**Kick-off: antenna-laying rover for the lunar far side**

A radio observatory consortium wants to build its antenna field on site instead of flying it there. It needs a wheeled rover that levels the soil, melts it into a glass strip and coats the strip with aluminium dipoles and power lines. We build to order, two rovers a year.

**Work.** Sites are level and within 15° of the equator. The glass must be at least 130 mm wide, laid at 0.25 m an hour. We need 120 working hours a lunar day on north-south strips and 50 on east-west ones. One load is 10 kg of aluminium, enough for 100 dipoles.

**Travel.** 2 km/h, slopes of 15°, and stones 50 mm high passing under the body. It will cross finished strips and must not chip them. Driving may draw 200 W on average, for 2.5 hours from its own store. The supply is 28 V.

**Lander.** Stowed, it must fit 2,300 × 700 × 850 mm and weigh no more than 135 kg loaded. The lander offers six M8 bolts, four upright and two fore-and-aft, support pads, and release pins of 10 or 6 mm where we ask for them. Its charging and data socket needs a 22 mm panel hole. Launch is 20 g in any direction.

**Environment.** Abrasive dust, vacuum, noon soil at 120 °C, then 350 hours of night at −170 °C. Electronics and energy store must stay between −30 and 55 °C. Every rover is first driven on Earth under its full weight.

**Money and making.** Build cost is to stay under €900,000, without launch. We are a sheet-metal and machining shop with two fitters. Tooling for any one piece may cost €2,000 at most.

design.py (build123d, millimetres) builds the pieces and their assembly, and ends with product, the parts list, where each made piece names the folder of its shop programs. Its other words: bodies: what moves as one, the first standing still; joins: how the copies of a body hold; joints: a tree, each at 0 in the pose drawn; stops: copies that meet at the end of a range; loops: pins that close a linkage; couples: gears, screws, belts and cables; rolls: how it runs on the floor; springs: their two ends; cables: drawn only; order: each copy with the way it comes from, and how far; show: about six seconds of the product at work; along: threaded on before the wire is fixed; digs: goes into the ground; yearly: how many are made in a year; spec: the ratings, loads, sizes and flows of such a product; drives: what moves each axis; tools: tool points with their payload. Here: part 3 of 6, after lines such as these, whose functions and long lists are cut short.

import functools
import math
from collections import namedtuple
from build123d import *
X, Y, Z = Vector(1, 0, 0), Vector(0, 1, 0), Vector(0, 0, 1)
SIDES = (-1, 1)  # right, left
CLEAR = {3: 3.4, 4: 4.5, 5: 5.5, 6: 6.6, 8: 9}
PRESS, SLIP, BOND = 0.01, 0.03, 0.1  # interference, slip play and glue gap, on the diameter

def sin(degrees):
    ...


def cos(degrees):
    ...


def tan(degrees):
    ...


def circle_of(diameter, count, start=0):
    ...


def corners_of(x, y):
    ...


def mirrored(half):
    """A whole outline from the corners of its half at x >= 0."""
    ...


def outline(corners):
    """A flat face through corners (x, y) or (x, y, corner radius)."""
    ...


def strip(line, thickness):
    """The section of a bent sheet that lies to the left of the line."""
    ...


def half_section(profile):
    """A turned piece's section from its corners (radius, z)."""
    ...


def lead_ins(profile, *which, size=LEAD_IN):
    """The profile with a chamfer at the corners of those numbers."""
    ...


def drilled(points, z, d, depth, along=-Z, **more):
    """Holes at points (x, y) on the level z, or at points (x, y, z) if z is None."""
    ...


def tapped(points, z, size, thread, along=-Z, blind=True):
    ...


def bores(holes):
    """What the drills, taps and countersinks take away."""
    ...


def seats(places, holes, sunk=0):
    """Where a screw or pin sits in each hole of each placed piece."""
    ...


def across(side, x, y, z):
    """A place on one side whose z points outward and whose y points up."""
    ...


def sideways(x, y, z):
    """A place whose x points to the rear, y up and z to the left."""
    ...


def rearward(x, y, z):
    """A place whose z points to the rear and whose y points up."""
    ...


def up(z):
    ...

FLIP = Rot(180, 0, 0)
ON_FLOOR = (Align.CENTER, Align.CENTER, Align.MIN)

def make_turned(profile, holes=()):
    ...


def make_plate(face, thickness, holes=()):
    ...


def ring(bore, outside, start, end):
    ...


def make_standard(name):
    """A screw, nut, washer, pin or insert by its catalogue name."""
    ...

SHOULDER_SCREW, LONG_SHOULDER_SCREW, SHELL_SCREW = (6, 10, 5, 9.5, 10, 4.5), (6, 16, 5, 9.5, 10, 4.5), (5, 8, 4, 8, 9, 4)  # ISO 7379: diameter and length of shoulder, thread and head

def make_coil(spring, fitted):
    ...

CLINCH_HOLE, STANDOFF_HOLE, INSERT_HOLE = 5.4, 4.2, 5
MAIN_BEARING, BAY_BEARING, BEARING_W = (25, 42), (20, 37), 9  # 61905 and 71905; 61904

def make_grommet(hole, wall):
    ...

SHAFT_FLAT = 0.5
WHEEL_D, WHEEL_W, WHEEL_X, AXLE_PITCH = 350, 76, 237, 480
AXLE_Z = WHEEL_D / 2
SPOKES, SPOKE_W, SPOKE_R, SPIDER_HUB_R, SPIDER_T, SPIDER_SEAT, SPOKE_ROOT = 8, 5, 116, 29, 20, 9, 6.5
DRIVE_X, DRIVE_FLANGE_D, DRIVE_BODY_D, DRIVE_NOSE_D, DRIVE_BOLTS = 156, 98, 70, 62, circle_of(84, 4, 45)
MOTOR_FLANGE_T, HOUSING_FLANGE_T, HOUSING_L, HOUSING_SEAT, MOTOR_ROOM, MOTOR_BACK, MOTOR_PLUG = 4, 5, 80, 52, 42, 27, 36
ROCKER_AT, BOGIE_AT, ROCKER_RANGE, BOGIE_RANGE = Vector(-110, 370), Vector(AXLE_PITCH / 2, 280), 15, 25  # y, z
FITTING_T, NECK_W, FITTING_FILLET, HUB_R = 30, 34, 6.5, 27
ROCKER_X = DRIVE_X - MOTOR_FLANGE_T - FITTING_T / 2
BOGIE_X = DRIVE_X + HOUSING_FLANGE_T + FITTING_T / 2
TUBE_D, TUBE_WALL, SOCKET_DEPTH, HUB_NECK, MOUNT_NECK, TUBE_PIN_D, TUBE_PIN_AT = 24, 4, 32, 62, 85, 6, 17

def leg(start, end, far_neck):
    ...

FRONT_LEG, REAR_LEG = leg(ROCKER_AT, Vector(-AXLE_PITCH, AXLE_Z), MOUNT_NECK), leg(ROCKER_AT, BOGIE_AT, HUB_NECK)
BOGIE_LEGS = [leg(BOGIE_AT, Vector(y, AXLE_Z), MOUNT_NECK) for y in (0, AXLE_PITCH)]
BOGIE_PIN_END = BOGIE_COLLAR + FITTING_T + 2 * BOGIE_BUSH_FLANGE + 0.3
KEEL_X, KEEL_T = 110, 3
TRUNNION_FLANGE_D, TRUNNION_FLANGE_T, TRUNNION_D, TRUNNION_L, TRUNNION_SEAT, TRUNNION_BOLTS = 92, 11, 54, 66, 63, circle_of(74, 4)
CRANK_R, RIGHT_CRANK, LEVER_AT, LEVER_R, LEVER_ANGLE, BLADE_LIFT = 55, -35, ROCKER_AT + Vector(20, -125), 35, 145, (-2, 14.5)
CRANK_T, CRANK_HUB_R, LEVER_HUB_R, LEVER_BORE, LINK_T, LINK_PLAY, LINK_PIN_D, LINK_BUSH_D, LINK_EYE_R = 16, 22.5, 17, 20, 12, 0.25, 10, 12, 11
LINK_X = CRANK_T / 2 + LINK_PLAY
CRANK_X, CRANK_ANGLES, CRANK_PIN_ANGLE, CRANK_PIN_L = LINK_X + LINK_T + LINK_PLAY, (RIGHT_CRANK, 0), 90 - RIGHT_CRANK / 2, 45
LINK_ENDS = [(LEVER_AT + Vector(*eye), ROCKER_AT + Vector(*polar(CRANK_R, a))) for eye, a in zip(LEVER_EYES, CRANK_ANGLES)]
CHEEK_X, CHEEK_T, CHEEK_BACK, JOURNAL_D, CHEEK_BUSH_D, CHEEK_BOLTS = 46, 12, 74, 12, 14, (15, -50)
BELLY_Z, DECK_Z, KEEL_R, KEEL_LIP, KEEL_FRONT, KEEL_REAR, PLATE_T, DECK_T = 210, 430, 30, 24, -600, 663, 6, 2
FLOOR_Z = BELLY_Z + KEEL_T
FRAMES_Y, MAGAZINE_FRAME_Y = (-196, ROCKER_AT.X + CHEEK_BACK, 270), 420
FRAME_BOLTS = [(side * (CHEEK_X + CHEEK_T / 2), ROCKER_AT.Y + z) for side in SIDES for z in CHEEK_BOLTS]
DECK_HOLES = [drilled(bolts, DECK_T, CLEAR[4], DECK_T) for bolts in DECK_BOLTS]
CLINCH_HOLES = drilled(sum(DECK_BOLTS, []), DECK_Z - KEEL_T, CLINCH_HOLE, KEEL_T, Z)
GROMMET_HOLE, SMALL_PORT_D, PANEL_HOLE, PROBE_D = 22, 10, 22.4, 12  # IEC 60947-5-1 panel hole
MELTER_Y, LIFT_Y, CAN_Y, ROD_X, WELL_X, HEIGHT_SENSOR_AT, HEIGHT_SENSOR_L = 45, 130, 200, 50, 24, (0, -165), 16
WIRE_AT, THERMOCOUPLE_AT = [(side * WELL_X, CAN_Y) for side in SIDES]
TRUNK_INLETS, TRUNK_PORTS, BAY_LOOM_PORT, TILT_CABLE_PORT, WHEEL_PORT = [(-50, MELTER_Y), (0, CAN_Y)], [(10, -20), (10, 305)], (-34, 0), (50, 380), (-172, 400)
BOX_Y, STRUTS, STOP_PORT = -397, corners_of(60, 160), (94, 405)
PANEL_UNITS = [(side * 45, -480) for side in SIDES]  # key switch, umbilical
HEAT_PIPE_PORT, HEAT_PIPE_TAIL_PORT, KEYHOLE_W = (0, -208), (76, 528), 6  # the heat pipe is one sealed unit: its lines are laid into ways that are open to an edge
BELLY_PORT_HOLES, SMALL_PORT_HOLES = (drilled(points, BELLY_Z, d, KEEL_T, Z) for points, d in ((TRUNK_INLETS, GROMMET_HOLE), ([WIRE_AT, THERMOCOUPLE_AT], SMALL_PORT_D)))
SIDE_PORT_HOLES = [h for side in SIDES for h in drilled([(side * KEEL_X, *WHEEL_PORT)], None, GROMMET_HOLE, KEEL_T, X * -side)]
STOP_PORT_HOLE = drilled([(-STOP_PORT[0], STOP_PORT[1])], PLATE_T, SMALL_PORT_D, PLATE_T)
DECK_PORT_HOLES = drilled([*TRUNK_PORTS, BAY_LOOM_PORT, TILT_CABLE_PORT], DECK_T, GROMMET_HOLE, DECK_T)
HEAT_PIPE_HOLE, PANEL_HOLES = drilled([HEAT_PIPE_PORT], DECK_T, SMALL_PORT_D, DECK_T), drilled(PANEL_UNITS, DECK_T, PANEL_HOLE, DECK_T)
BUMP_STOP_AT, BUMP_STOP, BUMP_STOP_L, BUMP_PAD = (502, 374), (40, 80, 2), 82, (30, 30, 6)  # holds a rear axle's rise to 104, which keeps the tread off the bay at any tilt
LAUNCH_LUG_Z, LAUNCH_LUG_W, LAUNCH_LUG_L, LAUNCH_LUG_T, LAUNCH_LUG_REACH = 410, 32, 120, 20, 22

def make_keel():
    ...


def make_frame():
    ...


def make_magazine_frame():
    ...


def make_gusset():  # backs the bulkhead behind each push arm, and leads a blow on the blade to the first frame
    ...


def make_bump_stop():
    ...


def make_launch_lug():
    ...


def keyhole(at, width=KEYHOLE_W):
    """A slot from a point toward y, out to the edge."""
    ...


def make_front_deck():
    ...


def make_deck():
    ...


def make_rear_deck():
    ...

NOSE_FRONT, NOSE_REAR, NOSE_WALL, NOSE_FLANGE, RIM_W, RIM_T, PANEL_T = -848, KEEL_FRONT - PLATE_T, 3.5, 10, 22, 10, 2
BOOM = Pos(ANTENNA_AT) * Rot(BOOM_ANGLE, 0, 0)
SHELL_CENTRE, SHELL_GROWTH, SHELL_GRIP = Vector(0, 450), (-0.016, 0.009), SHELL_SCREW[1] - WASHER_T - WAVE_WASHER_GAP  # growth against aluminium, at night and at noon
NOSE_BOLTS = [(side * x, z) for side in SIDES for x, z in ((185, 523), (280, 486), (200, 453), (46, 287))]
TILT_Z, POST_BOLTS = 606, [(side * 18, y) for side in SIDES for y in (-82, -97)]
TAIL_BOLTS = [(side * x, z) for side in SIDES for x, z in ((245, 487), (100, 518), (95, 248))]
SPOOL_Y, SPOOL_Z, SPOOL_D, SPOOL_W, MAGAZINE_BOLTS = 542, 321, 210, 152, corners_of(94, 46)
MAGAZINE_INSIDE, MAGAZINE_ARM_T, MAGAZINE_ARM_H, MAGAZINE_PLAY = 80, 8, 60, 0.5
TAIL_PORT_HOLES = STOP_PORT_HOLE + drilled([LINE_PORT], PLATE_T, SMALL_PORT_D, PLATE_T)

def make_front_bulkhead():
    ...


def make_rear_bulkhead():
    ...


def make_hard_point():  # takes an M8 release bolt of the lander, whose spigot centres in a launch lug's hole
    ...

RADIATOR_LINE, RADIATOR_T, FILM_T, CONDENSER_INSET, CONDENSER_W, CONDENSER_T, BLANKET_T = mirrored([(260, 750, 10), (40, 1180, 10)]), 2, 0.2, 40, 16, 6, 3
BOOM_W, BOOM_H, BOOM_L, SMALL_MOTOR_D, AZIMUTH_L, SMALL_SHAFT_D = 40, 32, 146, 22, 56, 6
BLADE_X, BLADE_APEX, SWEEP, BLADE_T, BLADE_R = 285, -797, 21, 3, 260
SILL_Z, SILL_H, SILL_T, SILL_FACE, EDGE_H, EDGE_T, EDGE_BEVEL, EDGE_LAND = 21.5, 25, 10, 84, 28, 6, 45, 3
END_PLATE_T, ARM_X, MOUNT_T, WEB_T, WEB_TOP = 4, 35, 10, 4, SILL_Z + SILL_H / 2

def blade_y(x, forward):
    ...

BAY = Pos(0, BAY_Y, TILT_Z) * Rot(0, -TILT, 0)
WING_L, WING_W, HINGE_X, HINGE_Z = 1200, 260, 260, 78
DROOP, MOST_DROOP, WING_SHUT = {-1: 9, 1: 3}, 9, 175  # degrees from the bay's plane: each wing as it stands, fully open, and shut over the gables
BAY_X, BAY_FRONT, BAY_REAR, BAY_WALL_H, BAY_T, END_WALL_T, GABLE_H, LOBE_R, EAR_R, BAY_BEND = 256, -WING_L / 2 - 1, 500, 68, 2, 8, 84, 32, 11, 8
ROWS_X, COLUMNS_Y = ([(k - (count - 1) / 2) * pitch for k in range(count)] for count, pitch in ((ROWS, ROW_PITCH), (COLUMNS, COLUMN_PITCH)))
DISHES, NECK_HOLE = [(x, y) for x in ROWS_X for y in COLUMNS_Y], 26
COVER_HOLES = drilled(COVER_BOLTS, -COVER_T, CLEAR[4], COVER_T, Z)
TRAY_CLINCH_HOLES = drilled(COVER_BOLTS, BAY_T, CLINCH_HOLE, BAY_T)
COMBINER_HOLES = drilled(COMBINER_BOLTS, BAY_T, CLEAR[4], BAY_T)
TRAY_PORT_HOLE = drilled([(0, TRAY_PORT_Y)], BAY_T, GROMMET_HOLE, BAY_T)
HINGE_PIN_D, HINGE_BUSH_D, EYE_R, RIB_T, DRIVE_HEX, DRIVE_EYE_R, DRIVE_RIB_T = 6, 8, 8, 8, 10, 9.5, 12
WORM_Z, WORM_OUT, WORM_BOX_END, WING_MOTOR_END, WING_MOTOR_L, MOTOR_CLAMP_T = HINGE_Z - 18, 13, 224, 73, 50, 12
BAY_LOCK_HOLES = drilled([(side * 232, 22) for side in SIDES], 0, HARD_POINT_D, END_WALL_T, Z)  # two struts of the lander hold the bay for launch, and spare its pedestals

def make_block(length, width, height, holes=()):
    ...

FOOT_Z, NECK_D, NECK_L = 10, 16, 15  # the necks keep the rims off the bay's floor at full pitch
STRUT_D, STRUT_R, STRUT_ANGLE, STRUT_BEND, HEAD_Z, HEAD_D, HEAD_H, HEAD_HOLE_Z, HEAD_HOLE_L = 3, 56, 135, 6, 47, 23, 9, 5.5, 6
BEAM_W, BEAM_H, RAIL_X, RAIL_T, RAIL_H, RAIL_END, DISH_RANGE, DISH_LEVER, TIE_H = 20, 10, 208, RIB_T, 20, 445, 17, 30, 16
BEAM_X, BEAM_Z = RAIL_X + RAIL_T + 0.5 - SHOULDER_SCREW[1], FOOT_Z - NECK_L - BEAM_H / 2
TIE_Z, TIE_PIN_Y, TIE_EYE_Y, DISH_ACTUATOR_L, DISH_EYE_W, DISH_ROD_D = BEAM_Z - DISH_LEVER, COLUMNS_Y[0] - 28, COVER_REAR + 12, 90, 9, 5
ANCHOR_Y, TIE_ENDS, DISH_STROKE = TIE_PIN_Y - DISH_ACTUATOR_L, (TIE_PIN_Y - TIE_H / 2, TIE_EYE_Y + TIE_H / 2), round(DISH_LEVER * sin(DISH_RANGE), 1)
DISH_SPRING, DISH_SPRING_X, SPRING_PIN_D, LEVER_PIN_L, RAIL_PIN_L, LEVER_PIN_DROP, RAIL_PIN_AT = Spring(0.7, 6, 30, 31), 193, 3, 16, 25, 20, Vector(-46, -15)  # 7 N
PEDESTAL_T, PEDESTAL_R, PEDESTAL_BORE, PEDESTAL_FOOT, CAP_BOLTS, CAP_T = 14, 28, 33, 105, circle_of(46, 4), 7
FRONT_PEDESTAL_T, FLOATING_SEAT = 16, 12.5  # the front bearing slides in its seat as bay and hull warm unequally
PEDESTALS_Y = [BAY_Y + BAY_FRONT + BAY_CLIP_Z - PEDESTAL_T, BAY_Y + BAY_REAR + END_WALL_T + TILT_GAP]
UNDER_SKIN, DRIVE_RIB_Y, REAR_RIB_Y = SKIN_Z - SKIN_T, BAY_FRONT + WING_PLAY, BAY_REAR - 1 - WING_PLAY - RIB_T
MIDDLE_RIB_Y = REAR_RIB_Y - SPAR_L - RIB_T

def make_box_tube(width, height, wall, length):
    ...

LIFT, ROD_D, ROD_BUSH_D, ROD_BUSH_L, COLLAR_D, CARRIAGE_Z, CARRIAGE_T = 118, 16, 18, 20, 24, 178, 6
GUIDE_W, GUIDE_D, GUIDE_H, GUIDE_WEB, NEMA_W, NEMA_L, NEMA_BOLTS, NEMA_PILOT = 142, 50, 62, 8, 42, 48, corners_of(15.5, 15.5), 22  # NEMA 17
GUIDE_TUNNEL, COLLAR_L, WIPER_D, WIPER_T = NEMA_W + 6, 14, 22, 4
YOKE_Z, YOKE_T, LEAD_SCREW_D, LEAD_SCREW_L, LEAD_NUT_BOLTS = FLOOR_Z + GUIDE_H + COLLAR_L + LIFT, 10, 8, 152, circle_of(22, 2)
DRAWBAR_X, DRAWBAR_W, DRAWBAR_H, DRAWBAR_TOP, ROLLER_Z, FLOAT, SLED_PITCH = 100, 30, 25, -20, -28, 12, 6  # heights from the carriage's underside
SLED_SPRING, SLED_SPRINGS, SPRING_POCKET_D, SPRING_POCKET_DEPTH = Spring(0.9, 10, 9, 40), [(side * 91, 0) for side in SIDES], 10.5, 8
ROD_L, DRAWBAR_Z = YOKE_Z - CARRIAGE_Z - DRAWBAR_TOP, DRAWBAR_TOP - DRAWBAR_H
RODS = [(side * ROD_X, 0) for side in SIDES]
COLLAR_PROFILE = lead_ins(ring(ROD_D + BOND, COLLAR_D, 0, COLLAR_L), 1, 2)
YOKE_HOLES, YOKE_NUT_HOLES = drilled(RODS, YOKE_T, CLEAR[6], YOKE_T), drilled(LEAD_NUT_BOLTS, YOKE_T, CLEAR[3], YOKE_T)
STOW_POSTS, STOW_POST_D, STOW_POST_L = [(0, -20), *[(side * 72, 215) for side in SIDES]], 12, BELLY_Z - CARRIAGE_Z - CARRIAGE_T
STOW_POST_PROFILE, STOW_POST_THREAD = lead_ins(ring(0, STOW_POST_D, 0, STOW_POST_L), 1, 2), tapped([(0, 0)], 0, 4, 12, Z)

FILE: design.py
def make_stow_post():
    return make_turned(STOW_POST_PROFILE, STOW_POST_THREAD)


def make_stop_collar():
    return make_turned(COLLAR_PROFILE)


def make_rod_wiper():
    return make_turned(ring(ROD_D - 0.3, WIPER_D, 0, WIPER_T))


def make_yoke():
    return make_block(2 * ROD_X + 26, 30, YOKE_T, YOKE_HOLES + YOKE_NUT_HOLES + drilled([(0, 0)], YOKE_T, 10.5, YOKE_T))

# ---------------------------------------------------------------- melter and evaporator
# Of 400 W of sunlight, gold, silver and light cones pass 265 W, and 190 W leave the fibres (NA 0.48, with fused and coated ends). The combiner sends all of it either to the melter or to the
# evaporator, so the glass is laid in one pass and the metal in the next. Sapphire rods, tapered to 1.5 mm so that their holes lose only 26 W, lead the light to 1.5 mm over a tungsten strip, in a
# channel of a zirconia hood that is open only to the soil: at 5 mm a minute the strip runs at 1,380 C, and the soil is over 1,200 C to a depth of 0.9 mm.

CARRIAGE_W, CARRIAGE_FRONT, CARRIAGE_REAR = 202, -36, 228
SOLE_Z, SLED_T, SLED_WINDOW, BOW_ANGLE, BOW_L, SLED_BOLTS_Y, SIDE_WINDOWS = -70, 2, 170, 35, 70, (-22, 110, 214), ((44, 86), (180, 50))
SLED_SPRING_L, SEAT_D, SEAT_H, SEAT_HOLE = DRAWBAR_Z + SPRING_POCKET_DEPTH - SOLE_Z - SLED_T, 7.8, 4, 4
SEAT_PROFILE = lead_ins([(0, -SLED_T), ((SEAT_HOLE - 0.2) / 2, -SLED_T), ((SEAT_HOLE - 0.2) / 2, 0), (SEAT_D / 2, 0), (SEAT_D / 2, SEAT_H), (0, SEAT_H)], 1, 4)
ROD_WAY_D = round(2 * (CARRIAGE_T - ROLLER_Z) * tan(SLED_PITCH) + ROD_D / cos(SLED_PITCH) + 0.05, 1)  # the rods end the sled's pitch
STRIP_W, COMB_L, COMB_D, COMB_H, LIGHT_ROD_D, LIGHT_TIP_D, LIGHT_PITCH, LIGHT_ROW, HEADER_H = 160, 180, 28, 10, 2.5, 1.5, 11, 1.3, 16
LIGHT_RODS = [(way * (i - 6.25) * LIGHT_PITCH, way * LIGHT_ROW) for way in SIDES for i in range(14)]
COMB_BOLTS = [(side * 84.5, 0) for side in SIDES]
COMB_HOLES, COMB_THREADS = drilled(LIGHT_RODS, 0, LIGHT_ROD_D + 0.2, COMB_H), tapped(COMB_BOLTS, 0, 4, COMB_H, blind=False)
HOOD_Z, HOOD_L, HOOD_H, HOOD_PLAY, CHANNEL, LEDGE_H, EMITTER, EMITTER_GROWTH = SOLE_Z + SLED_T, 186, 20, 0.1, (156, 7, 5.5), 2, (170, 6, 2), 1.2
LIGHT_ROD_L = CARRIAGE_T - HOOD_Z - CHANNEL[2]
SHIELDS, SHIELD_D, SHIELD_T, SHIELD_PITCH, SHIELD_Z, SHIELD_OFFSET, POST_X, SPACER_D = 5, 50, 1, 5, HOOD_Z + HOOD_H, 29, 50, 8
LONG_SPACER_L = -SHIELD_Z - (SHIELDS - 1) * SHIELD_PITCH - SHIELD_T
STACKS_Y, POSTS, WELLS = [MELTER_Y + way * SHIELD_OFFSET for way in SIDES], [(side * POST_X, 0) for side in SIDES], [(side * WELL_X, 0) for side in SIDES]
CAN_W, CAN_D, CAN_WALL, MASK_T, HEAT_BREAK = 120, 40, 2, 3, 8
CAN_Z = HOOD_Z + MASK_T
CAN_H = -HEAT_BREAK - CAN_WALL - CAN_Z
CRUCIBLE, CRUCIBLE_WALL, NOZZLE, NOZZLE_WALL, WIRE_HOLE_D, LIGHT_TRAP_D, LIGHT_TRAP_H = (56, 16, 16), 2, (20, 4), 1.5, 3.4, 13, 12
JACKET, JACKET_FLOOR_T, SUN_ROD_D, LEAD_THROUGH_D, GUIDE_BUSH_L = (2 * POST_X - SPACER_D - 1, CAN_D - 2 * CAN_WALL - 0.6), 6, 8, 9, 30
CRUCIBLE_TOP = CAN_Z + JACKET_FLOOR_T + CRUCIBLE[2]
CAN_POST_PROFILE, CAN_POST_THREADS = lead_ins(ring(0, SPACER_D, 0, CAN_H), 1, 2, size=0.3), [*tapped([(0, 0)], CAN_H, 4, 11), *tapped([(0, 0)], 0, 4, 11, Z)]
MASK_HOLES = drilled(POSTS, 0, CLEAR[4], MASK_T, Z, sink=9.2)
COMB_SCREW_HOLES, CAN_SCREW_HOLES = (drilled([(x, y) for x, _ in points], CARRIAGE_T, CLEAR[4], CARRIAGE_T) for points, y in ((COMB_BOLTS, MELTER_Y), (POSTS, CAN_Y)))
STOW_SCREW_HOLES = drilled(STOW_POSTS, 0, CLEAR[4], CARRIAGE_T, Z)
CARRIAGE_THREADS = [*tapped([(x, y) for y in STACKS_Y for x, _ in POSTS], CARRIAGE_T, 4, CARRIAGE_T, blind=False), *tapped([(0, CAN_Y), THERMOCOUPLE_AT], CARRIAGE_T, PROBE_D, CARRIAGE_T, blind=False)]
SLED_THREADS = [h for side in SIDES for h in tapped([(side * CARRIAGE_W / 2, y) for y in SLED_BOLTS_Y], CARRIAGE_T / 2, 3, 9, X * -side)]
SLED_HOLES = drilled([h.at - h.along * SLED_T for h in SLED_THREADS[:3]], None, CLEAR[3], SLED_T, X) + drilled([h.at - h.along * SLED_T for h in SLED_THREADS[3:]], None, CLEAR[3], SLED_T, -X)


def make_carriage():
    with BuildSketch() as face:
        add(outline(mirrored([(CARRIAGE_W / 2, CARRIAGE_FRONT, 4), (CARRIAGE_W / 2, CARRIAGE_REAR, 4)])))
        with Locations((0, MELTER_Y)):
            RectangleRounded(CHANNEL[0], 8, 2, mode=Mode.SUBTRACT)
        with Locations(WIRE_AT):
            Circle(LEAD_THROUGH_D / 2, mode=Mode.SUBTRACT)
        with Locations(*[(x, LIFT_Y) for x, _ in RODS]):
            Circle(ROD_WAY_D / 2, mode=Mode.SUBTRACT)
    return make_plate(face.sketch, CARRIAGE_T, COMB_SCREW_HOLES + CAN_SCREW_HOLES + STOW_SCREW_HOLES + CARRIAGE_THREADS + SLED_THREADS)


def make_sled():
    """Its bow takes stones and smooths the soil, and its runners keep hood and mask 2 mm over it, on either side of the glass."""
    x, bend, heel = CARRIAGE_W / 2 + SLED_T, 2 * SLED_T, CARRIAGE_FRONT - 6
    sides = [(-x, CARRIAGE_T + 2), (-x, SOLE_Z, bend), (x, SOLE_Z, bend), (x, CARRIAGE_T + 2)]
    bow = [(heel - BOW_L * cos(BOW_ANGLE), SOLE_Z + BOW_L * sin(BOW_ANGLE)), (heel, SOLE_Z, bend), (CARRIAGE_FRONT, SOLE_Z)]
    window_start = MELTER_Y - SHIELD_OFFSET - SHIELD_D / 2 - 3
    with BuildPart() as sled:
        extrude(Plane.XZ.offset(-CARRIAGE_FRONT) * strip(sides, SLED_T), CARRIAGE_REAR - CARRIAGE_FRONT, Y)
        extrude(Plane.YZ * strip(bow, SLED_T), x - bend - 1, X, both=True)
        extrude(Plane.XY.offset(SOLE_Z) * outline(mirrored([(SLED_WINDOW / 2, window_start, 5), (SLED_WINDOW / 2, CARRIAGE_REAR)])), SLED_T, Z, mode=Mode.SUBTRACT)
        with BuildSketch(Plane.YZ):
            for y, width in SIDE_WINDOWS:
                with Locations((y, SOLE_Z / 2 + 8)):
                    RectangleRounded(width, 36, 10)
            with Locations((LIFT_Y, ROLLER_Z - FLOAT / 2)):
                SlotOverall(FLOAT + HINGE_BUSH_D, HINGE_BUSH_D + 0.2, rotation=90)
        extrude(amount=x, both=True, mode=Mode.SUBTRACT)
        add(bores(SLED_HOLES + drilled([(x, LIFT_Y) for x, _ in SLED_SPRINGS], SOLE_Z, SEAT_HOLE, SLED_T, Z)), mode=Mode.SUBTRACT)
    return sled.part


def make_spring_seat():  # plug-welded from below, and dressed flush
    return make_turned(SEAT_PROFILE)


def make_sled_spring():
    return make_coil(SLED_SPRING, SLED_SPRING_L)


def make_comb():
    with BuildPart() as comb:
        Box(COMB_L, COMB_D, COMB_H, align=(Align.CENTER, Align.CENTER, Align.MAX))
        add(bores(COMB_HOLES + COMB_THREADS), mode=Mode.SUBTRACT)
    return comb.part


def make_linear_bundle():
    r, tip = LIGHT_ROD_D / 2, LIGHT_TIP_D / 2
    rod = make_turned([(0, -LIGHT_ROD_L), (tip, -LIGHT_ROD_L), (tip, SHIELD_Z - CARRIAGE_T), (r, -CARRIAGE_T - COMB_H), (r, 0), (0, 0)])
    with BuildPart() as bundle:
        Box(STRIP_W, 24, HEADER_H, align=ON_FLOOR)
        with Locations(*LIGHT_RODS):
            add(rod)
    return bundle.part


def make_hood():
    """One of two halves that close on rods and strip; it lies on the runners, and the heads of the shield screws locate it."""
    length, width, thickness = EMITTER
    with BuildPart() as hood:
        with Locations((0, HOOD_PLAY)):
            Box(HOOD_L, SHIELD_OFFSET + SHIELD_D / 2 - HOOD_PLAY, HOOD_H - HOOD_PLAY, align=(Align.CENTER, Align.MIN, Align.MIN))
        Box(*CHANNEL, align=ON_FLOOR, mode=Mode.SUBTRACT)
        with Locations(up(LEDGE_H)):
            Box(length + EMITTER_GROWTH, width + 0.4, thickness + 0.3, align=ON_FLOOR, mode=Mode.SUBTRACT)
        with Locations(*[(x, 0) for x, y in LIGHT_RODS if y > 0]):
            Box(LIGHT_TIP_D + 0.6, 2 * LIGHT_ROW + LIGHT_TIP_D + 0.4, HOOD_H, align=ON_FLOOR, mode=Mode.SUBTRACT)
        add(bores(drilled([(x, SHIELD_OFFSET) for x, _ in POSTS], HOOD_H, 7.3, 4.5)), mode=Mode.SUBTRACT)
    return hood.part


def make_emitter():  # lies loose on the hood's ledges, with room to grow
    with BuildPart() as emitter:
        Box(*EMITTER, align=ON_FLOOR)
    return emitter.part


def make_shield():
    return make_block(STRIP_W, SHIELD_D, SHIELD_T, drilled(POSTS, SHIELD_T, CLEAR[4], SHIELD_T))


def make_can():
    return make_box_tube(CAN_W, CAN_D, CAN_WALL, CAN_H)


def make_can_lid():
    wells = [h for at, d in zip((WELLS[0], (0, 0), WELLS[1]), (LEAD_THROUGH_D + 0.5, LEAD_THROUGH_D, 4)) for h in drilled([at], CAN_WALL, d, CAN_WALL)]
    return make_block(CAN_W, CAN_D, CAN_WALL, wells + drilled(POSTS, CAN_WALL, CLEAR[4], CAN_WALL))


def make_can_post():
    return make_turned(CAN_POST_PROFILE, CAN_POST_THREADS)


def nozzle_slot(more):
    with BuildSketch() as slot:
        SlotOverall(*[size + 2 * more for size in NOZZLE])
    return slot.sketch


def make_mask():
    """It only screens the can's floor: the nozzle ends flush in its window, so no vapour meets it."""
    with BuildSketch() as face:
        RectangleRounded(CAN_W, CAN_D, 2 * CAN_WALL)
        add(nozzle_slot(NOZZLE_WALL + 3), mode=Mode.SUBTRACT)
    return make_plate(face.sketch, MASK_T, MASK_HOLES)


def make_crucible():
    """A black well on its lid traps 95% of the light, of which 1,350 C take 165 W. The wire comes in through the lid, and the melt lies round a chimney that runs on as the nozzle,
    too hot for the vapour to settle."""
    length, depth, height = CRUCIBLE
    mouth, chimney = Plane.XY.offset(-JACKET_FLOOR_T - MASK_T), JACKET_FLOOR_T + MASK_T + height - 6
    with BuildPart() as crucible:
        Box(*CRUCIBLE, align=ON_FLOOR)
        with BuildSketch(Plane.XY.offset(CRUCIBLE_WALL)):
            RectangleRounded(length - 2 * CRUCIBLE_WALL, depth - 2 * CRUCIBLE_WALL, 2)
        extrude(amount=height - 2 * CRUCIBLE_WALL, mode=Mode.SUBTRACT)
        extrude(mouth * nozzle_slot(NOZZLE_WALL), chimney, Z)
        extrude(mouth * nozzle_slot(0), chimney, Z, mode=Mode.SUBTRACT)
        revolve(half_section(ring(LEAD_THROUGH_D, LIGHT_TRAP_D, height, height + LIGHT_TRAP_H)), Axis.Z)
        add(bores(drilled(WELLS[:1], height, WIRE_HOLE_D, CRUCIBLE_WALL)), mode=Mode.SUBTRACT)
    return crucible.part


def make_jacket_floor():
    with BuildSketch() as face:
        Rectangle(*JACKET)
        add(nozzle_slot(NOZZLE_WALL + 0.2), mode=Mode.SUBTRACT)
    return make_plate(face.sketch, JACKET_FLOOR_T)


def make_jacket():
    """It has a pocket for the crucible, and wells for the light, the wire and the thermocouple."""
    height = CAN_H - JACKET_FLOOR_T
    with BuildPart() as jacket:
        Box(*JACKET, height, align=ON_FLOOR)
        Box(*[size + 0.4 for size in CRUCIBLE], align=ON_FLOOR, mode=Mode.SUBTRACT)
        Cylinder(LIGHT_TRAP_D / 2 + 0.2, CRUCIBLE[2] + LIGHT_TRAP_H + 0.4, align=ON_FLOOR, mode=Mode.SUBTRACT)
        add(bores(drilled([(0, 0)], height, LEAD_THROUGH_D, height) + drilled(WELLS, height, WIRE_HOLE_D, height) + drilled(WELLS[:1], height, LEAD_THROUGH_D + 0.5, 15)), mode=Mode.SUBTRACT)
    return jacket.part


def make_spacer(start, end):
    return make_turned(ring(4.3, SPACER_D, start, end))


def make_light_head():
    r, end = SUN_ROD_D / 2, CRUCIBLE_TOP + LIGHT_TRAP_H - 1 - CARRIAGE_T
    return make_turned([(0, end), (r, end), (r, -CARRIAGE_T), (PROBE_D / 2, -CARRIAGE_T), (PROBE_D / 2, 0), (10, 0), (10, HEADER_H), (0, HEADER_H)])


def make_probe(length, sheath=()):
    return make_turned([*(sheath or [(0, -length)]), (PROBE_D / 2, -length), (PROBE_D / 2, 0), (8.5, 0), (8.5, 5), (5, 5), (5, 14), (0, 14)])


def make_thermocouple():
    tip = CRUCIBLE_TOP + 0.3 - CARRIAGE_T
    return make_probe(CARRIAGE_T, [(0, tip), (1.5, tip), (1.5, -CARRIAGE_T)])


# ---------------------------------------------------------------- wire feeder, and a magazine that four screws free once the tail is off
# Behind the drive roll three rollers straighten the wire, and a tube leads it through the belly. From there it runs free into the guide bush, so that the sled can pitch; the feeder follows the lift.

WIRE_D, WINDING_D, FEED_ROLL_D, FEED_ROLL_W, ROLLER_D = 2.2, 200, 60, 12, 12
WIRE_R = (FEED_ROLL_D + WIRE_D) / 2
FEED_ROLL_AT, FEEDER_FRONT, FEEDER_OUTLET = Vector(WIRE_AT[0], CAN_Y + WIRE_R, 372), -54, -51
FEEDER_BACK = FRAMES_Y[2] - FEED_ROLL_AT.Y
FEEDER_THREADS = drilled([Vector(x, FRAMES_Y[2], z) - FEED_ROLL_AT for x, z in FRAME_BOLTS[:2]], None, 6, 12, -Y)
OUTER_TUBE = (6, 0.8, 129)  # diameter, wall, length
SPOOL_AXLE_D, MAGAZINE_L, MAGAZINE_PLATE_T, MAGAZINE_REACH, TRACK_WALL, TRACK_FLANGE = 20, 110, 4, KEEL_REAR + PLATE_T - SPOOL_Y, 3, 12
TRACK_W, TRACK_X, TRACK_L = MAGAZINE_ARM_H + 2 * (MAGAZINE_PLAY + TRACK_WALL), MAGAZINE_INSIDE + MAGAZINE_ARM_T + MAGAZINE_PLAY + TRACK_WALL, KEEL_REAR - MAGAZINE_FRAME_Y - PLATE_T
DRAG_D, DRAG_T, DRAG_SPRING_T, DRAG_SPRING_H = 36, 3, 0.4, 2.3  # 33 N on two discs brake the spool with 0.25 N m
DRAG_PROFILE = ring(SPOOL_AXLE_D + 0.3, DRAG_D, 0, DRAG_T)
SPOOL_X = DRAG_T + SPOOL_W / 2 - MAGAZINE_INSIDE
SPOOL_AXLE_PROFILE = lead_ins(ring(0, SPOOL_AXLE_D, -MAGAZINE_INSIDE, MAGAZINE_INSIDE), 1, 2)
SPOOL_AXLE_THREADS = [*tapped([(0, 0)], MAGAZINE_INSIDE, 6, 14), *tapped([(0, 0)], -MAGAZINE_INSIDE, 6, 14, Z)]
MAGAZINE_HOLE = drilled([(0, 0)], MAGAZINE_ARM_T, CLEAR[6], MAGAZINE_ARM_T, sink=13.8)
HANDLE_BOLTS, HANDLE_D, HANDLE_H = [(side * 60, 0) for side in SIDES], 10, 45
MAGAZINE_PLATE_HOLES, HANDLE_HOLES = drilled(MAGAZINE_BOLTS, MAGAZINE_PLATE_T, CLEAR[5], MAGAZINE_PLATE_T), drilled(HANDLE_BOLTS, 0, CLEAR[5], MAGAZINE_PLATE_T, Z)
HANDLE_THREADS = drilled(HANDLE_BOLTS, 0, 5, 11, Z)


def make_wire_guide():
    shank = (LEAD_THROUGH_D - BOND) / 2
    return make_turned([(1.4, -GUIDE_BUSH_L), (shank, -GUIDE_BUSH_L), (shank, 0), (7, 0), (7, 4), (5.5, 4), (1.4, -3)])


def make_outer_wire_tube():
    d, wall, length = OUTER_TUBE
    return make_turned(ring(d - 2 * wall, d, 0, length))


def make_magazine_arm():
    """Its tapered nose finds the track, which then carries it on its whole length."""
    half, tip = MAGAZINE_ARM_H / 2, MAGAZINE_FRAME_Y + PLATE_T + 4 - SPOOL_Y
    return make_plate(outline(mirrored([(half - 10, tip, 5), (half, tip + 30), (half, MAGAZINE_REACH)])), MAGAZINE_ARM_T, MAGAZINE_HOLE)


def make_magazine_track():
    half = TRACK_W / 2
    return make_plate(strip([(-half, TRACK_FLANGE), (-half, 0), (half, 0), (half, TRACK_FLANGE)], TRACK_WALL), TRACK_L)


def make_magazine_plate():
    return make_block(2 * (KEEL_X - 8), MAGAZINE_L, MAGAZINE_PLATE_T, MAGAZINE_PLATE_HOLES + HANDLE_HOLES)


def make_handle():
    with BuildPart() as handle:
        with BuildLine(Plane.XZ) as path:
            FilletPolyline(HANDLE_BOLTS[0], *[(x, HANDLE_H) for x, _ in HANDLE_BOLTS], HANDLE_BOLTS[1], radius=15)
        with BuildSketch(Plane((*HANDLE_BOLTS[0], 0))):
            Circle(HANDLE_D / 2)
        sweep(path=path.line)
        add(bores(HANDLE_THREADS), mode=Mode.SUBTRACT)
    return handle.part


def make_spool_axle():
    return make_turned(SPOOL_AXLE_PROFILE, SPOOL_AXLE_THREADS)


def make_spool():
    bore, r, wire, half = SPOOL_AXLE_D / 2 + 0.1, SPOOL_D / 2, WINDING_D / 2, SPOOL_W / 2
    return make_turned([(bore, -half), (r, -half), (r, 4 - half), (wire, 4 - half), (wire, half - 4), (r, half - 4), (r, half), (bore, half)])


def make_drag_disc():
    return make_turned(DRAG_PROFILE)


def make_drag_spring():
    """A bowed washer, 4.4 high when free."""
    r, rise = DRAG_D / 2, DRAG_SPRING_H - DRAG_SPRING_T
    with BuildPart() as spring:
        with BuildSketch(Plane.XZ):
            with BuildLine():
                for lift in (0, DRAG_SPRING_T):
                    ThreePointArc((-r - 0.5, lift - 0.1), (0, rise + lift), (r + 0.5, lift - 0.1))
                for side in SIDES:
                    Line((side * (r + 0.5), -0.1), (side * (r + 0.5), DRAG_SPRING_T - 0.1))
            make_face()
        extrude(amount=r + 1, both=True)
        revolve(half_section(ring(SPOOL_AXLE_D + 1, DRAG_D, -1, DRAG_SPRING_H + 1)), Axis.Z, mode=Mode.INTERSECT)
    return spring.part


def make_feeder():
    """Its origin is the middle of the drive roll."""
    face, width = -FEED_ROLL_W / 2 - 4, FEED_ROLL_W + 4
    rollers = [(-WIRE_R + way * (d + WIRE_D + 0.2) / 2, z, d) for way, z, d in ((-1, 0, 20), (-1, -18, ROLLER_D), (1, -29, ROLLER_D), (-1, -40, ROLLER_D))]  # pinch roll, straightener
    with BuildPart() as feeder:
        extrude(Plane.YZ.offset(face) * outline([(FEEDER_FRONT, -64, 4), (FEEDER_BACK, -64), (FEEDER_BACK, 38), (FEEDER_FRONT, 38, 20)]), 60, -X)
        with BuildSketch(Plane.YZ.offset(face)):
            for y, z, d in rollers:
                with Locations((y, z)):
                    Circle(d / 2)
            with Locations((-WIRE_R, FEEDER_OUTLET - 5)):
                Rectangle(12, 16)
            with Locations((FEEDER_BACK - 4, WIRE_R)):  # inlet eye
                Rectangle(6, 12)
        extrude(amount=width)
        passes = [*drilled([(0, -WIRE_R)], FEEDER_OUTLET, OUTER_TUBE[0] + BOND, 14), *drilled([(0, -WIRE_R)], FEEDER_OUTLET + 4, 3, 4), *drilled([(0, FEEDER_BACK)], WIRE_R, 4, 8, -Y)]
        add(bores(FEEDER_THREADS + passes + drilled([(face, 0, 0)], None, 8.1, 10, -X)), mode=Mode.SUBTRACT)
    return feeder.part


def make_feed_roll():
    half = FEED_ROLL_W / 2
    return make_turned([(0, -half - 14), (4, -half - 14), (4, -half), (FEED_ROLL_D / 2, -half), (FEED_ROLL_D / 2, half), (0, half)])


# ---------------------------------------------------------------- battery and electronics
# Battery and box share one warm plate on insulating struts; a blanket and polished walls keep the hull's heat from them. Four screws clamp box floor, plate, the flat evaporator of a loop heat pipe
# and the battery together, each bedded in thermal silicone, so the pack runs 3 K over the radiator. At night the pipe shuts and the pack switches off; an isotope unit of 8.5 W covers the 7 W
# that walls, struts and harness lose at -20 C, and the foil heater warms the pack for its first charge.

BATTERY, BATTERY_BOLTS, BATTERY_PLUG_Z, SADDLE, SADDLE_WAIST = (150, 250, 80), corners_of(60, 105), 258, (140, 230, 8), 70
BATTERY_THREADS = drilled(BATTERY_BOLTS, BATTERY[2], 5, 12)
STRUT_L, WARM_PLATE, WARM_PLATE_T, BOX_W, BOX_L, BOX_H, BOX_T, BOX_FLANGE = 95, (160, 344), 5, 166, 352, 66, 1.5, 22
WARM_PLATE_Z = FLOOR_Z + STRUT_L
BOX_Z, SADDLE_Z = WARM_PLATE_Z + WARM_PLATE_T, WARM_PLATE_Z - SADDLE[2]
BATTERY_Z, BATTERY_SCREW_HOLES = SADDLE_Z - BATTERY[2], drilled(BATTERY_BOLTS, BOX_T, CLEAR[5], BOX_T)
ISOTOPE_AT, ISOTOPE_D, ISOTOPE_L, ISOTOPE_BOLTS = (27, -151), 40, 70, circle_of(24, 2)
ISOTOPE_HOLES, ISOTOPE_THREADS = drilled([(ISOTOPE_AT[0] + x, ISOTOPE_AT[1]) for x, _ in ISOTOPE_BOLTS], WARM_PLATE_T, CLEAR[4], WARM_PLATE_T, sink=9.2), drilled(ISOTOPE_BOLTS, 0, 4, 9)
BOX_STRUT_PROFILE = lead_ins(ring(0, 20, 0, STRUT_L), 1, 2)
BOX_STRUT_THREADS = [*tapped([(0, 0)], STRUT_L, 5, 20), *tapped([(0, 0)], 0, 5, 20, Z)]
PCB_L, PCB_W, PCB_T, PCB_Z, PCB_BOLTS = 150, 64, 1.6, 10, corners_of(70, 27)
PCB_ROWS = [(k - 2) * 68 for k in range(5)]  # power, computer, right wheels, left wheels, steppers
INLET_PLUG, BUS_PLUGS, WHEEL_PLUGS, SOCKET = (-58, -14), [(56, -25), (56, -16)], [(k * 42, 24.5) for k in (-1, 0, 1)], (10, 6, 8)
STEPPER_PLUGS = {name: ((k - 3) * 18, 23) for k, name in enumerate(("right wing", "left wing", "feeder", "elevation", "azimuth", "lift", "tilt"))}
POWER_PLUGS = {"battery": (-60, 14.6), **{f"drives {k + 1}": (20 + 12 * k, 23) for k in range(3)}, "computer": (-58, -10), "heater": (-58, -24), "stop": (-8, -25),
               "shutter": (28, -25), "control": (42, -25), "bus": (58, -14), "blade lift": (63, 7), "dish pitch": (63, -3)}
COMPUTER_PLUGS = {name: (x, y) for y, row in ((-25, ("supply", "right camera", "left camera", "antenna", "control", "change-over", "umbilical", "bus in")),
                                              (25, ("Sun sensor", "right bogie", "left bogie", "rocker", "height", "thermocouple", "sleep", "bus out"))) for name, x in zip(row, range(-56, 57, 16))}
PCB_HOLES = drilled(PCB_BOLTS, PCB_T, 3.2, PCB_T)
STANDOFF_HOLES = drilled([(x, row + y) for row in PCB_ROWS for x, y in PCB_BOLTS], 0, STANDOFF_HOLE, BOX_T, Z)
BOX_SCREW_HOLES = drilled([(x, y) for x, y in STRUTS], BOX_T, CLEAR[5], BOX_T)
LID_BOLTS = corners_of(55, BOX_L / 2 + BOX_FLANGE - 9)
BOX_CLINCH_HOLES, LID_HOLES = drilled(LID_BOLTS, BOX_H - BOX_T, CLINCH_HOLE, BOX_T, Z), drilled(LID_BOLTS, BOX_T, CLEAR[4], BOX_T)
BOX_PORT_X, BOX_PORT_Y, BOX_PORT_Z, HEATER, HEATER_Y, PANEL_UNIT_L = 22, 100, 44, (50, 36, 0.5), -150, 32
LINE_NOTCH = ((0, HEAT_PIPE_PORT[1] - BOX_Y - 6), 12)
BOX_PORT_HOLES = [*[h for way in SIDES for h in drilled([(side * BOX_PORT_X, way * BOX_L / 2, BOX_PORT_Z) for side in SIDES], None, GROMMET_HOLE, BOX_T, Y * -way)],
                  *[h for side in SIDES for h in drilled([(side * BOX_W / 2, BOX_PORT_Y, BOX_PORT_Z)], None, GROMMET_HOLE, BOX_T, X * -side)]]
BATTERY_PLUGS = {"load": (-BOX_PORT_X, -BATTERY[1] / 2), "wings": (BAY_LOOM_PORT[0], BATTERY[1] / 2),
                 **{name: (side * BATTERY[0] / 2, y - BOX_Y) for name, side, (_, y) in zip(("key", "umbilical"), SIDES, PANEL_UNITS)}}


def make_box_strut():
    return make_turned(BOX_STRUT_PROFILE, BOX_STRUT_THREADS)


def make_warm_plate():
    return make_block(*WARM_PLATE, WARM_PLATE_T, ISOTOPE_HOLES + drilled(STRUTS + BATTERY_BOLTS, WARM_PLATE_T, CLEAR[5], WARM_PLATE_T))


def make_evaporator():
    x, y, waist = SADDLE[0] / 2, SADDLE[1] / 2, SADDLE_WAIST / 2
    half = [(x, -y, 4), (x, 20 - y, 4), (waist, 45 - y, 10), (waist, y - 45, 10), (x, y - 20, 4), (x, y, 4)]
    return make_plate(outline(mirrored(half)), SADDLE[2], drilled(BATTERY_BOLTS, SADDLE[2], CLEAR[5], SADDLE[2]))


def make_isotope_unit():
    return make_turned(lead_ins(ring(0, ISOTOPE_D, -ISOTOPE_L, 0), 1, size=2), ISOTOPE_THREADS)


def make_blanket():
    width, length, height = *BATTERY[:2], BATTERY[2] + SADDLE[2]
    with BuildPart() as blanket:
        with Locations(up(-BLANKET_T)):
            Box(width + 2 * BLANKET_T, length + 2 * BLANKET_T, height + BLANKET_T, align=ON_FLOOR)
        Box(width, length, height, align=ON_FLOOR, mode=Mode.SUBTRACT)
        with Locations((0, length / 2, height + 3), *[(*at, BATTERY_PLUG_Z - BATTERY_Z) for at in BATTERY_PLUGS.values()]):  # slits for the lines and the plugs
            Box(22, 22, 22, mode=Mode.SUBTRACT)
    return blanket.part


def make_panel_unit(head_d, head_h):
    return make_turned([(0, -PANEL_UNIT_L), (11, -PANEL_UNIT_L), (11, 0), (15, 0), (15, 4), (head_d / 2, 4), (head_d / 2, head_h), (0, head_h)])


def make_electronics_box():
    bend, x, y = 2 * BOX_T, BOX_W / 2, BOX_L / 2
    ends = [(-y - BOX_FLANGE, BOX_H - BOX_T), (-y, BOX_H - BOX_T, BOX_T), (-y, 0, bend), (y, 0, bend), (y, BOX_H - BOX_T, BOX_T), (y + BOX_FLANGE, BOX_H - BOX_T)]
    with BuildPart() as box:
        extrude(Plane.YZ * strip(ends, BOX_T), x - bend - 1, X, both=True)
        extrude(Plane.XZ * strip([(-x, BOX_H), (-x, 0, bend), (x, 0, bend), (x, BOX_H)], BOX_T), y - bend - 1, Y, both=True)
        extrude(keyhole(*LINE_NOTCH), BOX_H, Z, mode=Mode.SUBTRACT)
        add(bores(STANDOFF_HOLES + BOX_SCREW_HOLES + BATTERY_SCREW_HOLES + BOX_CLINCH_HOLES + BOX_PORT_HOLES), mode=Mode.SUBTRACT)
    return box.part


def make_box_lid():
    with BuildSketch() as face:
        RectangleRounded(BOX_W, BOX_L + 2 * BOX_FLANGE, 3)
        add(keyhole(*LINE_NOTCH), mode=Mode.SUBTRACT)
    return make_plate(face.sketch, BOX_T, LID_HOLES)


def make_board():
    return make_block(PCB_L, PCB_W, PCB_T, PCB_HOLES)


def make_power_board():
    return make_board()


def make_stepper_board():
    return make_board()


def make_wheel_board():
    return make_board()


def make_computer():
    with BuildPart() as computer:
        add(make_board())
        with Locations((-32, 0, PCB_T)):
            Box(60, 36, 14, align=ON_FLOOR)
        with Locations((24, 0, PCB_T)):  # radio
            Box(40, 36, 12, align=ON_FLOOR)
        with Locations((56, 0, PCB_T)):  # inertial unit
            Box(18, 24, 10, align=ON_FLOOR)
        with Locations(*[(x, y, PCB_T) for x, y in COMPUTER_PLUGS.values()]):
            Box(*SOCKET, align=ON_FLOOR)
    return computer.part


# ---------------------------------------------------------------- places

def turned_by(angle):
    return Rot(0, 0, angle)


def facing(side, angle):
    """Turns a place from across() so that its x points along an angle of the side view."""
    return turned_by(angle if side > 0 else 180 - angle)


def spanning(x, start, end):
    """A place on a link that runs from start to end in the side view: its x points along the link and its z to the left."""
    return sideways(x, start.X, start.Y) * turned_by(leg(start, end, 0).angle)


WHEELS = [(side, y, to) for side in SIDES for y, to in zip((-AXLE_PITCH, 0, AXLE_PITCH), (FRONT_LEG, *BOGIE_LEGS))]
WHEEL_AT = [across(side, WHEEL_X, y, AXLE_Z) for side, y, _ in WHEELS]
AXLE_AT = [place * up(SPIDER_SEAT) for place in WHEEL_AT]
DRIVE_AT = [across(side, DRIVE_X, y, AXLE_Z) * facing(side, to.angle + 180) for side, y, to in WHEELS]
MOUNT_AT = [place * (up(ROCKER_X - DRIVE_X) if y < 0 else up(BOGIE_X - DRIVE_X) * FLIP) for place, (_, y, _) in zip(DRIVE_AT, WHEELS)]
HUB_BEARING_AT = [place * up(HOUSING_SEAT + k * BEARING_W) for place in DRIVE_AT for k in range(2)]
ROCKER_HUB_AT = [sideways(side * ROCKER_X, ROCKER_AT.X, ROCKER_AT.Y) for side in SIDES]
ROCKER_END_AT = [sideways(side * ROCKER_X, BOGIE_AT.X, BOGIE_AT.Y) for side in SIDES]
BOGIE_HUB_AT = [across(side, BOGIE_X, BOGIE_AT.X, BOGIE_AT.Y) for side in SIDES]
BOGIE_PIN_AT = [across(side, ROCKER_X + FITTING_T / 2, BOGIE_AT.X, BOGIE_AT.Y) for side in SIDES]
BOGIE_WASHER_AT = [place * end for place in BOGIE_PIN_AT for end in (up(-FITTING_T) * FLIP, up(BOGIE_PIN_END))]
SENSOR_AT = [place * up(FITTING_T / 2) for place in BOGIE_HUB_AT]
TUBE_START = Pos(HUB_NECK - SOCKET_DEPTH, 0, 0)
FRONT_TUBE_AT, REAR_TUBE_AT = ([place * turned_by(to.angle) * TUBE_START for place in ROCKER_HUB_AT] for to in (FRONT_LEG, REAR_LEG))
BOGIE_TUBE_AT = [sideways(side * BOGIE_X, BOGIE_AT.X, BOGIE_AT.Y) * turned_by(to.angle) * TUBE_START for side in SIDES for to in BOGIE_LEGS]
TRUNNION_AT = [across(side, KEEL_X, ROCKER_AT.X, ROCKER_AT.Y) for side in SIDES]
ROCKER_BEARING_AT = [place * up(z) for place in TRUNNION_AT for z in (-TRUNNION_SEAT, -BEARING_W)]
CRANK_AT = [sideways(side * (CRANK_X + CRANK_T / 2) - CRANK_T / 2, ROCKER_AT.X, ROCKER_AT.Y) * turned_by(a) for side, a in zip(SIDES, CRANK_ANGLES)]
LEVER_SHAFT_AT, ROCKER_SENSOR_AT = sideways(0, LEVER_AT.X, LEVER_AT.Y), sideways(CHEEK_X + CHEEK_T, LEVER_AT.X, LEVER_AT.Y) * turned_by(90)

LINK_PIN_AT = [place for side, (foot, top) in zip(SIDES, LINK_ENDS) for place in (across(side, -CRANK_T / 2, foot.X, foot.Y), across(side, CRANK_X + CRANK_T, top.X, top.Y) * FLIP)]
LINK_AT, BLADE_ACTUATOR_AT = spanning(-LINK_X - LINK_T, *LINK_ENDS[0]), Pos(LINK_X + LINK_T / 2, LINK_ENDS[1][0].X, LINK_ENDS[1][0].Y)
FRAME_AT = [rearward(0, y, 0) for y in FRAMES_Y]
FRONT_BULKHEAD_AT, REAR_BULKHEAD_AT, TAIL_AT = rearward(0, NOSE_REAR, 0), rearward(0, KEEL_REAR, 0), rearward(0, KEEL_REAR + PLATE_T, 0)
RIM_AT, HERE = rearward(0, NOSE_FRONT - PANEL_T - RIM_T, 0), Location()
BOOM_AT, AZIMUTH_AT = BOOM * sideways(0, 0, 0), BOOM * rearward(0, BOOM_L, 0)
FRONT_WALL_AT = BAY * rearward(0, BAY_FRONT - END_WALL_T, 0)
BAY_TRUNNION_AT, REAR_WALL_AT = BAY * rearward(0, BAY_FRONT, 0), BAY * rearward(0, BAY_REAR, 0)
PEDESTAL_AT = [rearward(0, y, TILT_Z) for y in PEDESTALS_Y]
CAP_AT, TILT_MOTOR_AT = PEDESTAL_AT[0] * up(FRONT_PEDESTAL_T), PEDESTAL_AT[1] * up(PEDESTAL_T) * Rot(0, 180, 0)
DISH_AT, BEAM_AT = [BAY * Pos(x, y, FOOT_Z) * turned_by(STRUT_ANGLE) for x, y in DISHES], [BAY * Pos(0, y, BEAM_Z) for y in COLUMNS_Y]
BEAM_PIVOT_AT = [BAY * across(side, RAIL_X, y, z) for side, z in ((-1, BEAM_Z), (1, BEAM_Z), (1, TIE_Z)) for y in COLUMNS_Y]  # right rail, left rail, tie bar
DISH_ACTUATOR_AT = BAY * Pos(RAIL_X - SHOULDER_SCREW[1] / 2, ANCHOR_Y, TIE_Z) * Rot(-90, 0, 0)
HINGE_AT = {side: BAY * Pos(side * HINGE_X, 0, HINGE_Z) * turned_by(90 - 90 * side) for side in SIDES}
WING_AT = {side: HINGE_AT[side] * Rot(0, DROOP[side], 0) for side in SIDES}
HINGES_Y, WORM_Y = (MIDDLE_RIB_Y + RIB_T + 1, BAY_REAR), BAY_FRONT - END_WALL_T - WORM_OUT
WING_MOTOR_AT = [BAY * across(side, WING_MOTOR_END, WORM_Y, WORM_Z) for side in SIDES]
GUIDE_AT, CARRIAGE_AT, YOKE_AT = Pos(0, LIFT_Y, FLOOR_Z), up(CARRIAGE_Z), Pos(0, LIFT_Y, YOKE_Z)
LIFT_MOTOR_AT, COMB_AT = GUIDE_AT * up(GUIDE_H - GUIDE_WEB), CARRIAGE_AT * Pos(0, MELTER_Y, 0)
CAN_AT, CAN_TOP_AT = CARRIAGE_AT * Pos(0, CAN_Y, CAN_Z), CARRIAGE_AT * Pos(0, CAN_Y, CARRIAGE_T)
MAGAZINE_FRAME_AT = rearward(0, MAGAZINE_FRAME_Y, 0)
MAGAZINE_AT, SPOOL_AT, BOX_AT, WARM_PLATE_AT = TAIL_AT * Pos(0, SPOOL_Z, 0), sideways(SPOOL_X, SPOOL_Y, SPOOL_Z), Pos(0, BOX_Y, BOX_Z), Pos(0, BOX_Y, WARM_PLATE_Z)
MAGAZINE_ARM_AT = [across(side, MAGAZINE_INSIDE, SPOOL_Y, SPOOL_Z) * facing(side, 0) * turned_by(-90) for side in SIDES]
LAUNCH_LUG_AT = [Pos(side * (KEEL_X + LAUNCH_LUG_W / 2), y + way * LAUNCH_LUG_REACH, LAUNCH_LUG_Z) * Location(Plane((0, 0, 0), X * side, Z * side * way))
                 for y, way in ((KEEL_FRONT, 1), (KEEL_REAR, -1)) for side in SIDES]
SHELL_SCREW_AT = [*[FRONT_BULKHEAD_AT * Pos(*at, PLATE_T) for at in NOSE_BOLTS], *[TAIL_AT * Pos(*at, SHELL_GRIP) for at in TAIL_BOLTS]]  # under each washer
DISH_SPRING_ENDS = [((DISH_SPRING_X, y + RAIL_PIN_AT.X, RAIL_PIN_AT.Y), (DISH_SPRING_X, y, BEAM_Z - LEVER_PIN_DROP)) for y in COLUMNS_Y]
DISH_SPRING_AT = [BAY * Location(Plane(start, X, Vector(end) - Vector(start))) * up(SPRING_PIN_D / 2) for start, end in DISH_SPRING_ENDS]
DRAWBAR_AT, SEAT_AT = CARRIAGE_AT * Pos(0, LIFT_Y, DRAWBAR_Z), [CARRIAGE_AT * Pos(x, LIFT_Y, SOLE_Z + SLED_T) for x, _ in SLED_SPRINGS]
PANEL_UNIT_AT = [Pos(x, y, DECK_Z + DECK_T) for x, y in PANEL_UNITS]
PCB_AT = [BOX_AT * Pos(0, y, PCB_Z) for y in PCB_ROWS]


def on_hinge(places, side, start, length):
    """The place of a plate that stands across a wing's hinge from y = start in the bay."""
    return places[side] * Pos(0, side * (start + length / 2) + length / 2, 0) * Location(Plane.XZ)


def on_blade(side, forward, thickness):
    ahead = Vector(side * sin(SWEEP), -cos(SWEEP), 0)
    middle = Vector(side * BLADE_X / 2, blade_y(BLADE_X / 2, forward + thickness / 2), SILL_Z)
    return Location(Plane(middle - ahead * (thickness / 2), (-side * cos(SWEEP), -sin(SWEEP), 0), ahead))


def on_round(mouth, shaft_d, length):
    """How deep a set screw sits when its tip bears on a shaft."""
    return mouth - shaft_d / 2 - length


def on_flat(mouth, shaft_d, length):
    return on_round(mouth, shaft_d, length) + SHAFT_FLAT


DRIVE_RIB_AT = [on_hinge(WING_AT, side, DRIVE_RIB_Y, DRIVE_RIB_T) for side in SIDES]
EDGE_AT = [on_blade(side, SILL_FACE, EDGE_T) for side in SIDES]

STANDARD = {
    "Hub screw": "ISO4762 M5x20", "Drive screw": "ISO4762 M5x20", "Tube pin": "ISO2338 6x30", "Azimuth stop pin": "ISO8734 2.5x16",
    "Rocker stop pin": "ISO8734 10x28", "Bogie stop pin": "ISO8734 8x50", "Bogie screw": "ISO7380 M6x12", "Sensor screw": "ISO4762 M3x20", "Trunnion screw": "ISO10642 M5x25",
    "Trunnion nut": "ISO7040 M5", "Frame screw": "ISO4762 M6x16", "Clinch nut": "CLINCH M4", "Lid screw": "ISO7380 M4x8", "Nose insert": "INSERT M4x8",
    "Rim screw": "ISO10642 M4x20", "Shell washer": "ISO7089 M5", "Wave washer": "DIN137 M5", "Blade bolt": "ISO4762 M8x16", "Edge screw": "ISO10642 M5x16",
    "Elevation screw": "ISO7380 M3x10", "Boom pin": "ISO2338 8x28", "Set screw": "ISO4026 M4x5", "Shaft set screw": "ISO4026 M3x3", "Post screw": "ISO10642 M6x16",
    "Pedestal screw": "ISO4762 M6x25", "Cap screw": "ISO4762 M3x12", "Flange screw": "ISO7380 M5x16", "Stop bar screw": "ISO7380 M5x16", "Radiator screw": "ISO7380 M4x25",
    "Tilt motor screw": "ISO4762 M4x16", "Dish nut": "ISO4035 M10x1", "Wing drive screw": "ISO7380 M4x16", "Sensor nut": "ISO4035 M12x1",
    "Belly screw": "ISO7380 M5x12", "Battery screw": "ISO7380 M5x25", "Isotope screw": "ISO10642 M4x12", "Lead nut screw": "ISO4762 M3x16", "Stow screw": "ISO7380 M4x16",
    "Lift screw": "ISO4762 M3x12", "Yoke screw": "ISO4762 M6x20", "Sled screw": "ISO7380 M3x8",
    "Rod screw": "ISO7380 M6x35", "Comb screw": "ISO7380 M4x12", "Shield screw": "ISO4762 M4x55", "Can screw": "ISO4762 M4x25", "Mask screw": "ISO10642 M4x10",
    "Spool screw": "ISO10642 M6x20", "Magazine screw": "ISO4762 M5x10", "Handle screw": "ISO7380 M5x12", "Strut screw": "ISO7380 M5x20", "Rib set screw": "ISO4026 M3x3",
    "Standoff": "STANDOFF M3x10", "Board screw": "ISO7380 M3x8"}

if __name__ == "__main__":
    shape = functools.cache(lambda make, *sizes: make(*sizes))
    standard = lambda name: shape(make_standard, STANDARD[name])
    each = lambda piece, places: [place * piece for place in places]
    screws = lambda name, places, holes, sunk=0: each(standard(name), seats(places, holes, sunk))
    assembly = Compound(children=[
        HERE * make_keel(),  # Keel-1
        *each(make_frame(), FRAME_AT),  # Frame
        MAGAZINE_FRAME_AT * make_magazine_frame(),  # Magazine frame-1
        *each(make_magazine_track(), [rearward(side * TRACK_X, MAGAZINE_FRAME_Y + PLATE_T, SPOOL_Z) * turned_by(-90 * side) for side in SIDES]),  # Magazine track
        *each(make_gusset(), [sideways(side * (ARM_X + PLATE_T / 2) - PLATE_T / 2, 0, 0) for side in SIDES]),  # Gusset
        *each(make_bump_stop(), [across(side, KEEL_X, *BUMP_STOP_AT) for side in SIDES]),  # Bump stop
        *each(make_block(*BUMP_PAD), [Pos(side * BOGIE_X, BUMP_STOP_AT[0], BUMP_STOP_AT[1] - BUMP_STOP[1] / 2) * FLIP for side in SIDES]),  # Bump pad
        FRONT_BULKHEAD_AT * make_front_bulkhead(),  # Front bulkhead-1
        REAR_BULKHEAD_AT * make_rear_bulkhead(),  # Rear bulkhead-1
        up(DECK_Z) * make_front_deck(),  # Front deck-1
        up(DECK_Z) * make_deck(),  # Deck-1
        up(DECK_Z) * make_rear_deck(),  # Rear deck-1
        *each(make_launch_lug(), LAUNCH_LUG_AT),  # Launch lug
        *each(make_hard_point(), [Pos(lug.position) * up(LAUNCH_LUG_T / 2) * FLIP for lug in LAUNCH_LUG_AT] + [seat * FLIP for seat in seats(REAR_WALL_AT, BAY_LOCK_HOLES)]),  # Hard point
        *each(make_grommet(SMALL_PORT_D, DECK_T), seats(up(DECK_Z), HEAT_PIPE_HOLE, DECK_T)),  # Line grommet
        *each(make_grommet(SMALL_PORT_D, PLATE_T), seats(REAR_BULKHEAD_AT, TAIL_PORT_HOLES, PLATE_T) + seats(MAGAZINE_FRAME_AT, STOP_PORT_HOLE, PLATE_T)),  # Tail grommet
        *each(make_grommet(SMALL_PORT_D, KEEL_T), seats(HERE, SMALL_PORT_HOLES, KEEL_T)),  # Small grommet
        *screws("Clinch nut", HERE, CLINCH_HOLES),  # Clinch nut
        *screws("Clinch nut", BOX_AT, BOX_CLINCH_HOLES),  # Clinch nut
        *screws("Clinch nut", BAY, TRAY_CLINCH_HOLES),  # Clinch nut
        *screws("Lid screw", up(DECK_Z), sum(DECK_HOLES, [])),  # Lid screw
        *screws("Lid screw", BOX_AT * up(BOX_H), LID_HOLES),  # Lid screw
        *screws("Lid screw", BAY, COVER_HOLES + COMBINER_HOLES),  # Lid screw
        *each(make_grommet(GROMMET_HOLE, KEEL_T), seats(HERE, BELLY_PORT_HOLES + SIDE_PORT_HOLES, KEEL_T)),  # Keel grommet
        *each(make_grommet(GROMMET_HOLE, DECK_T), seats(up(DECK_Z), DECK_PORT_HOLES, DECK_T) + seats(BAY, TRAY_PORT_HOLE, BAY_T)),  # Deck grommet
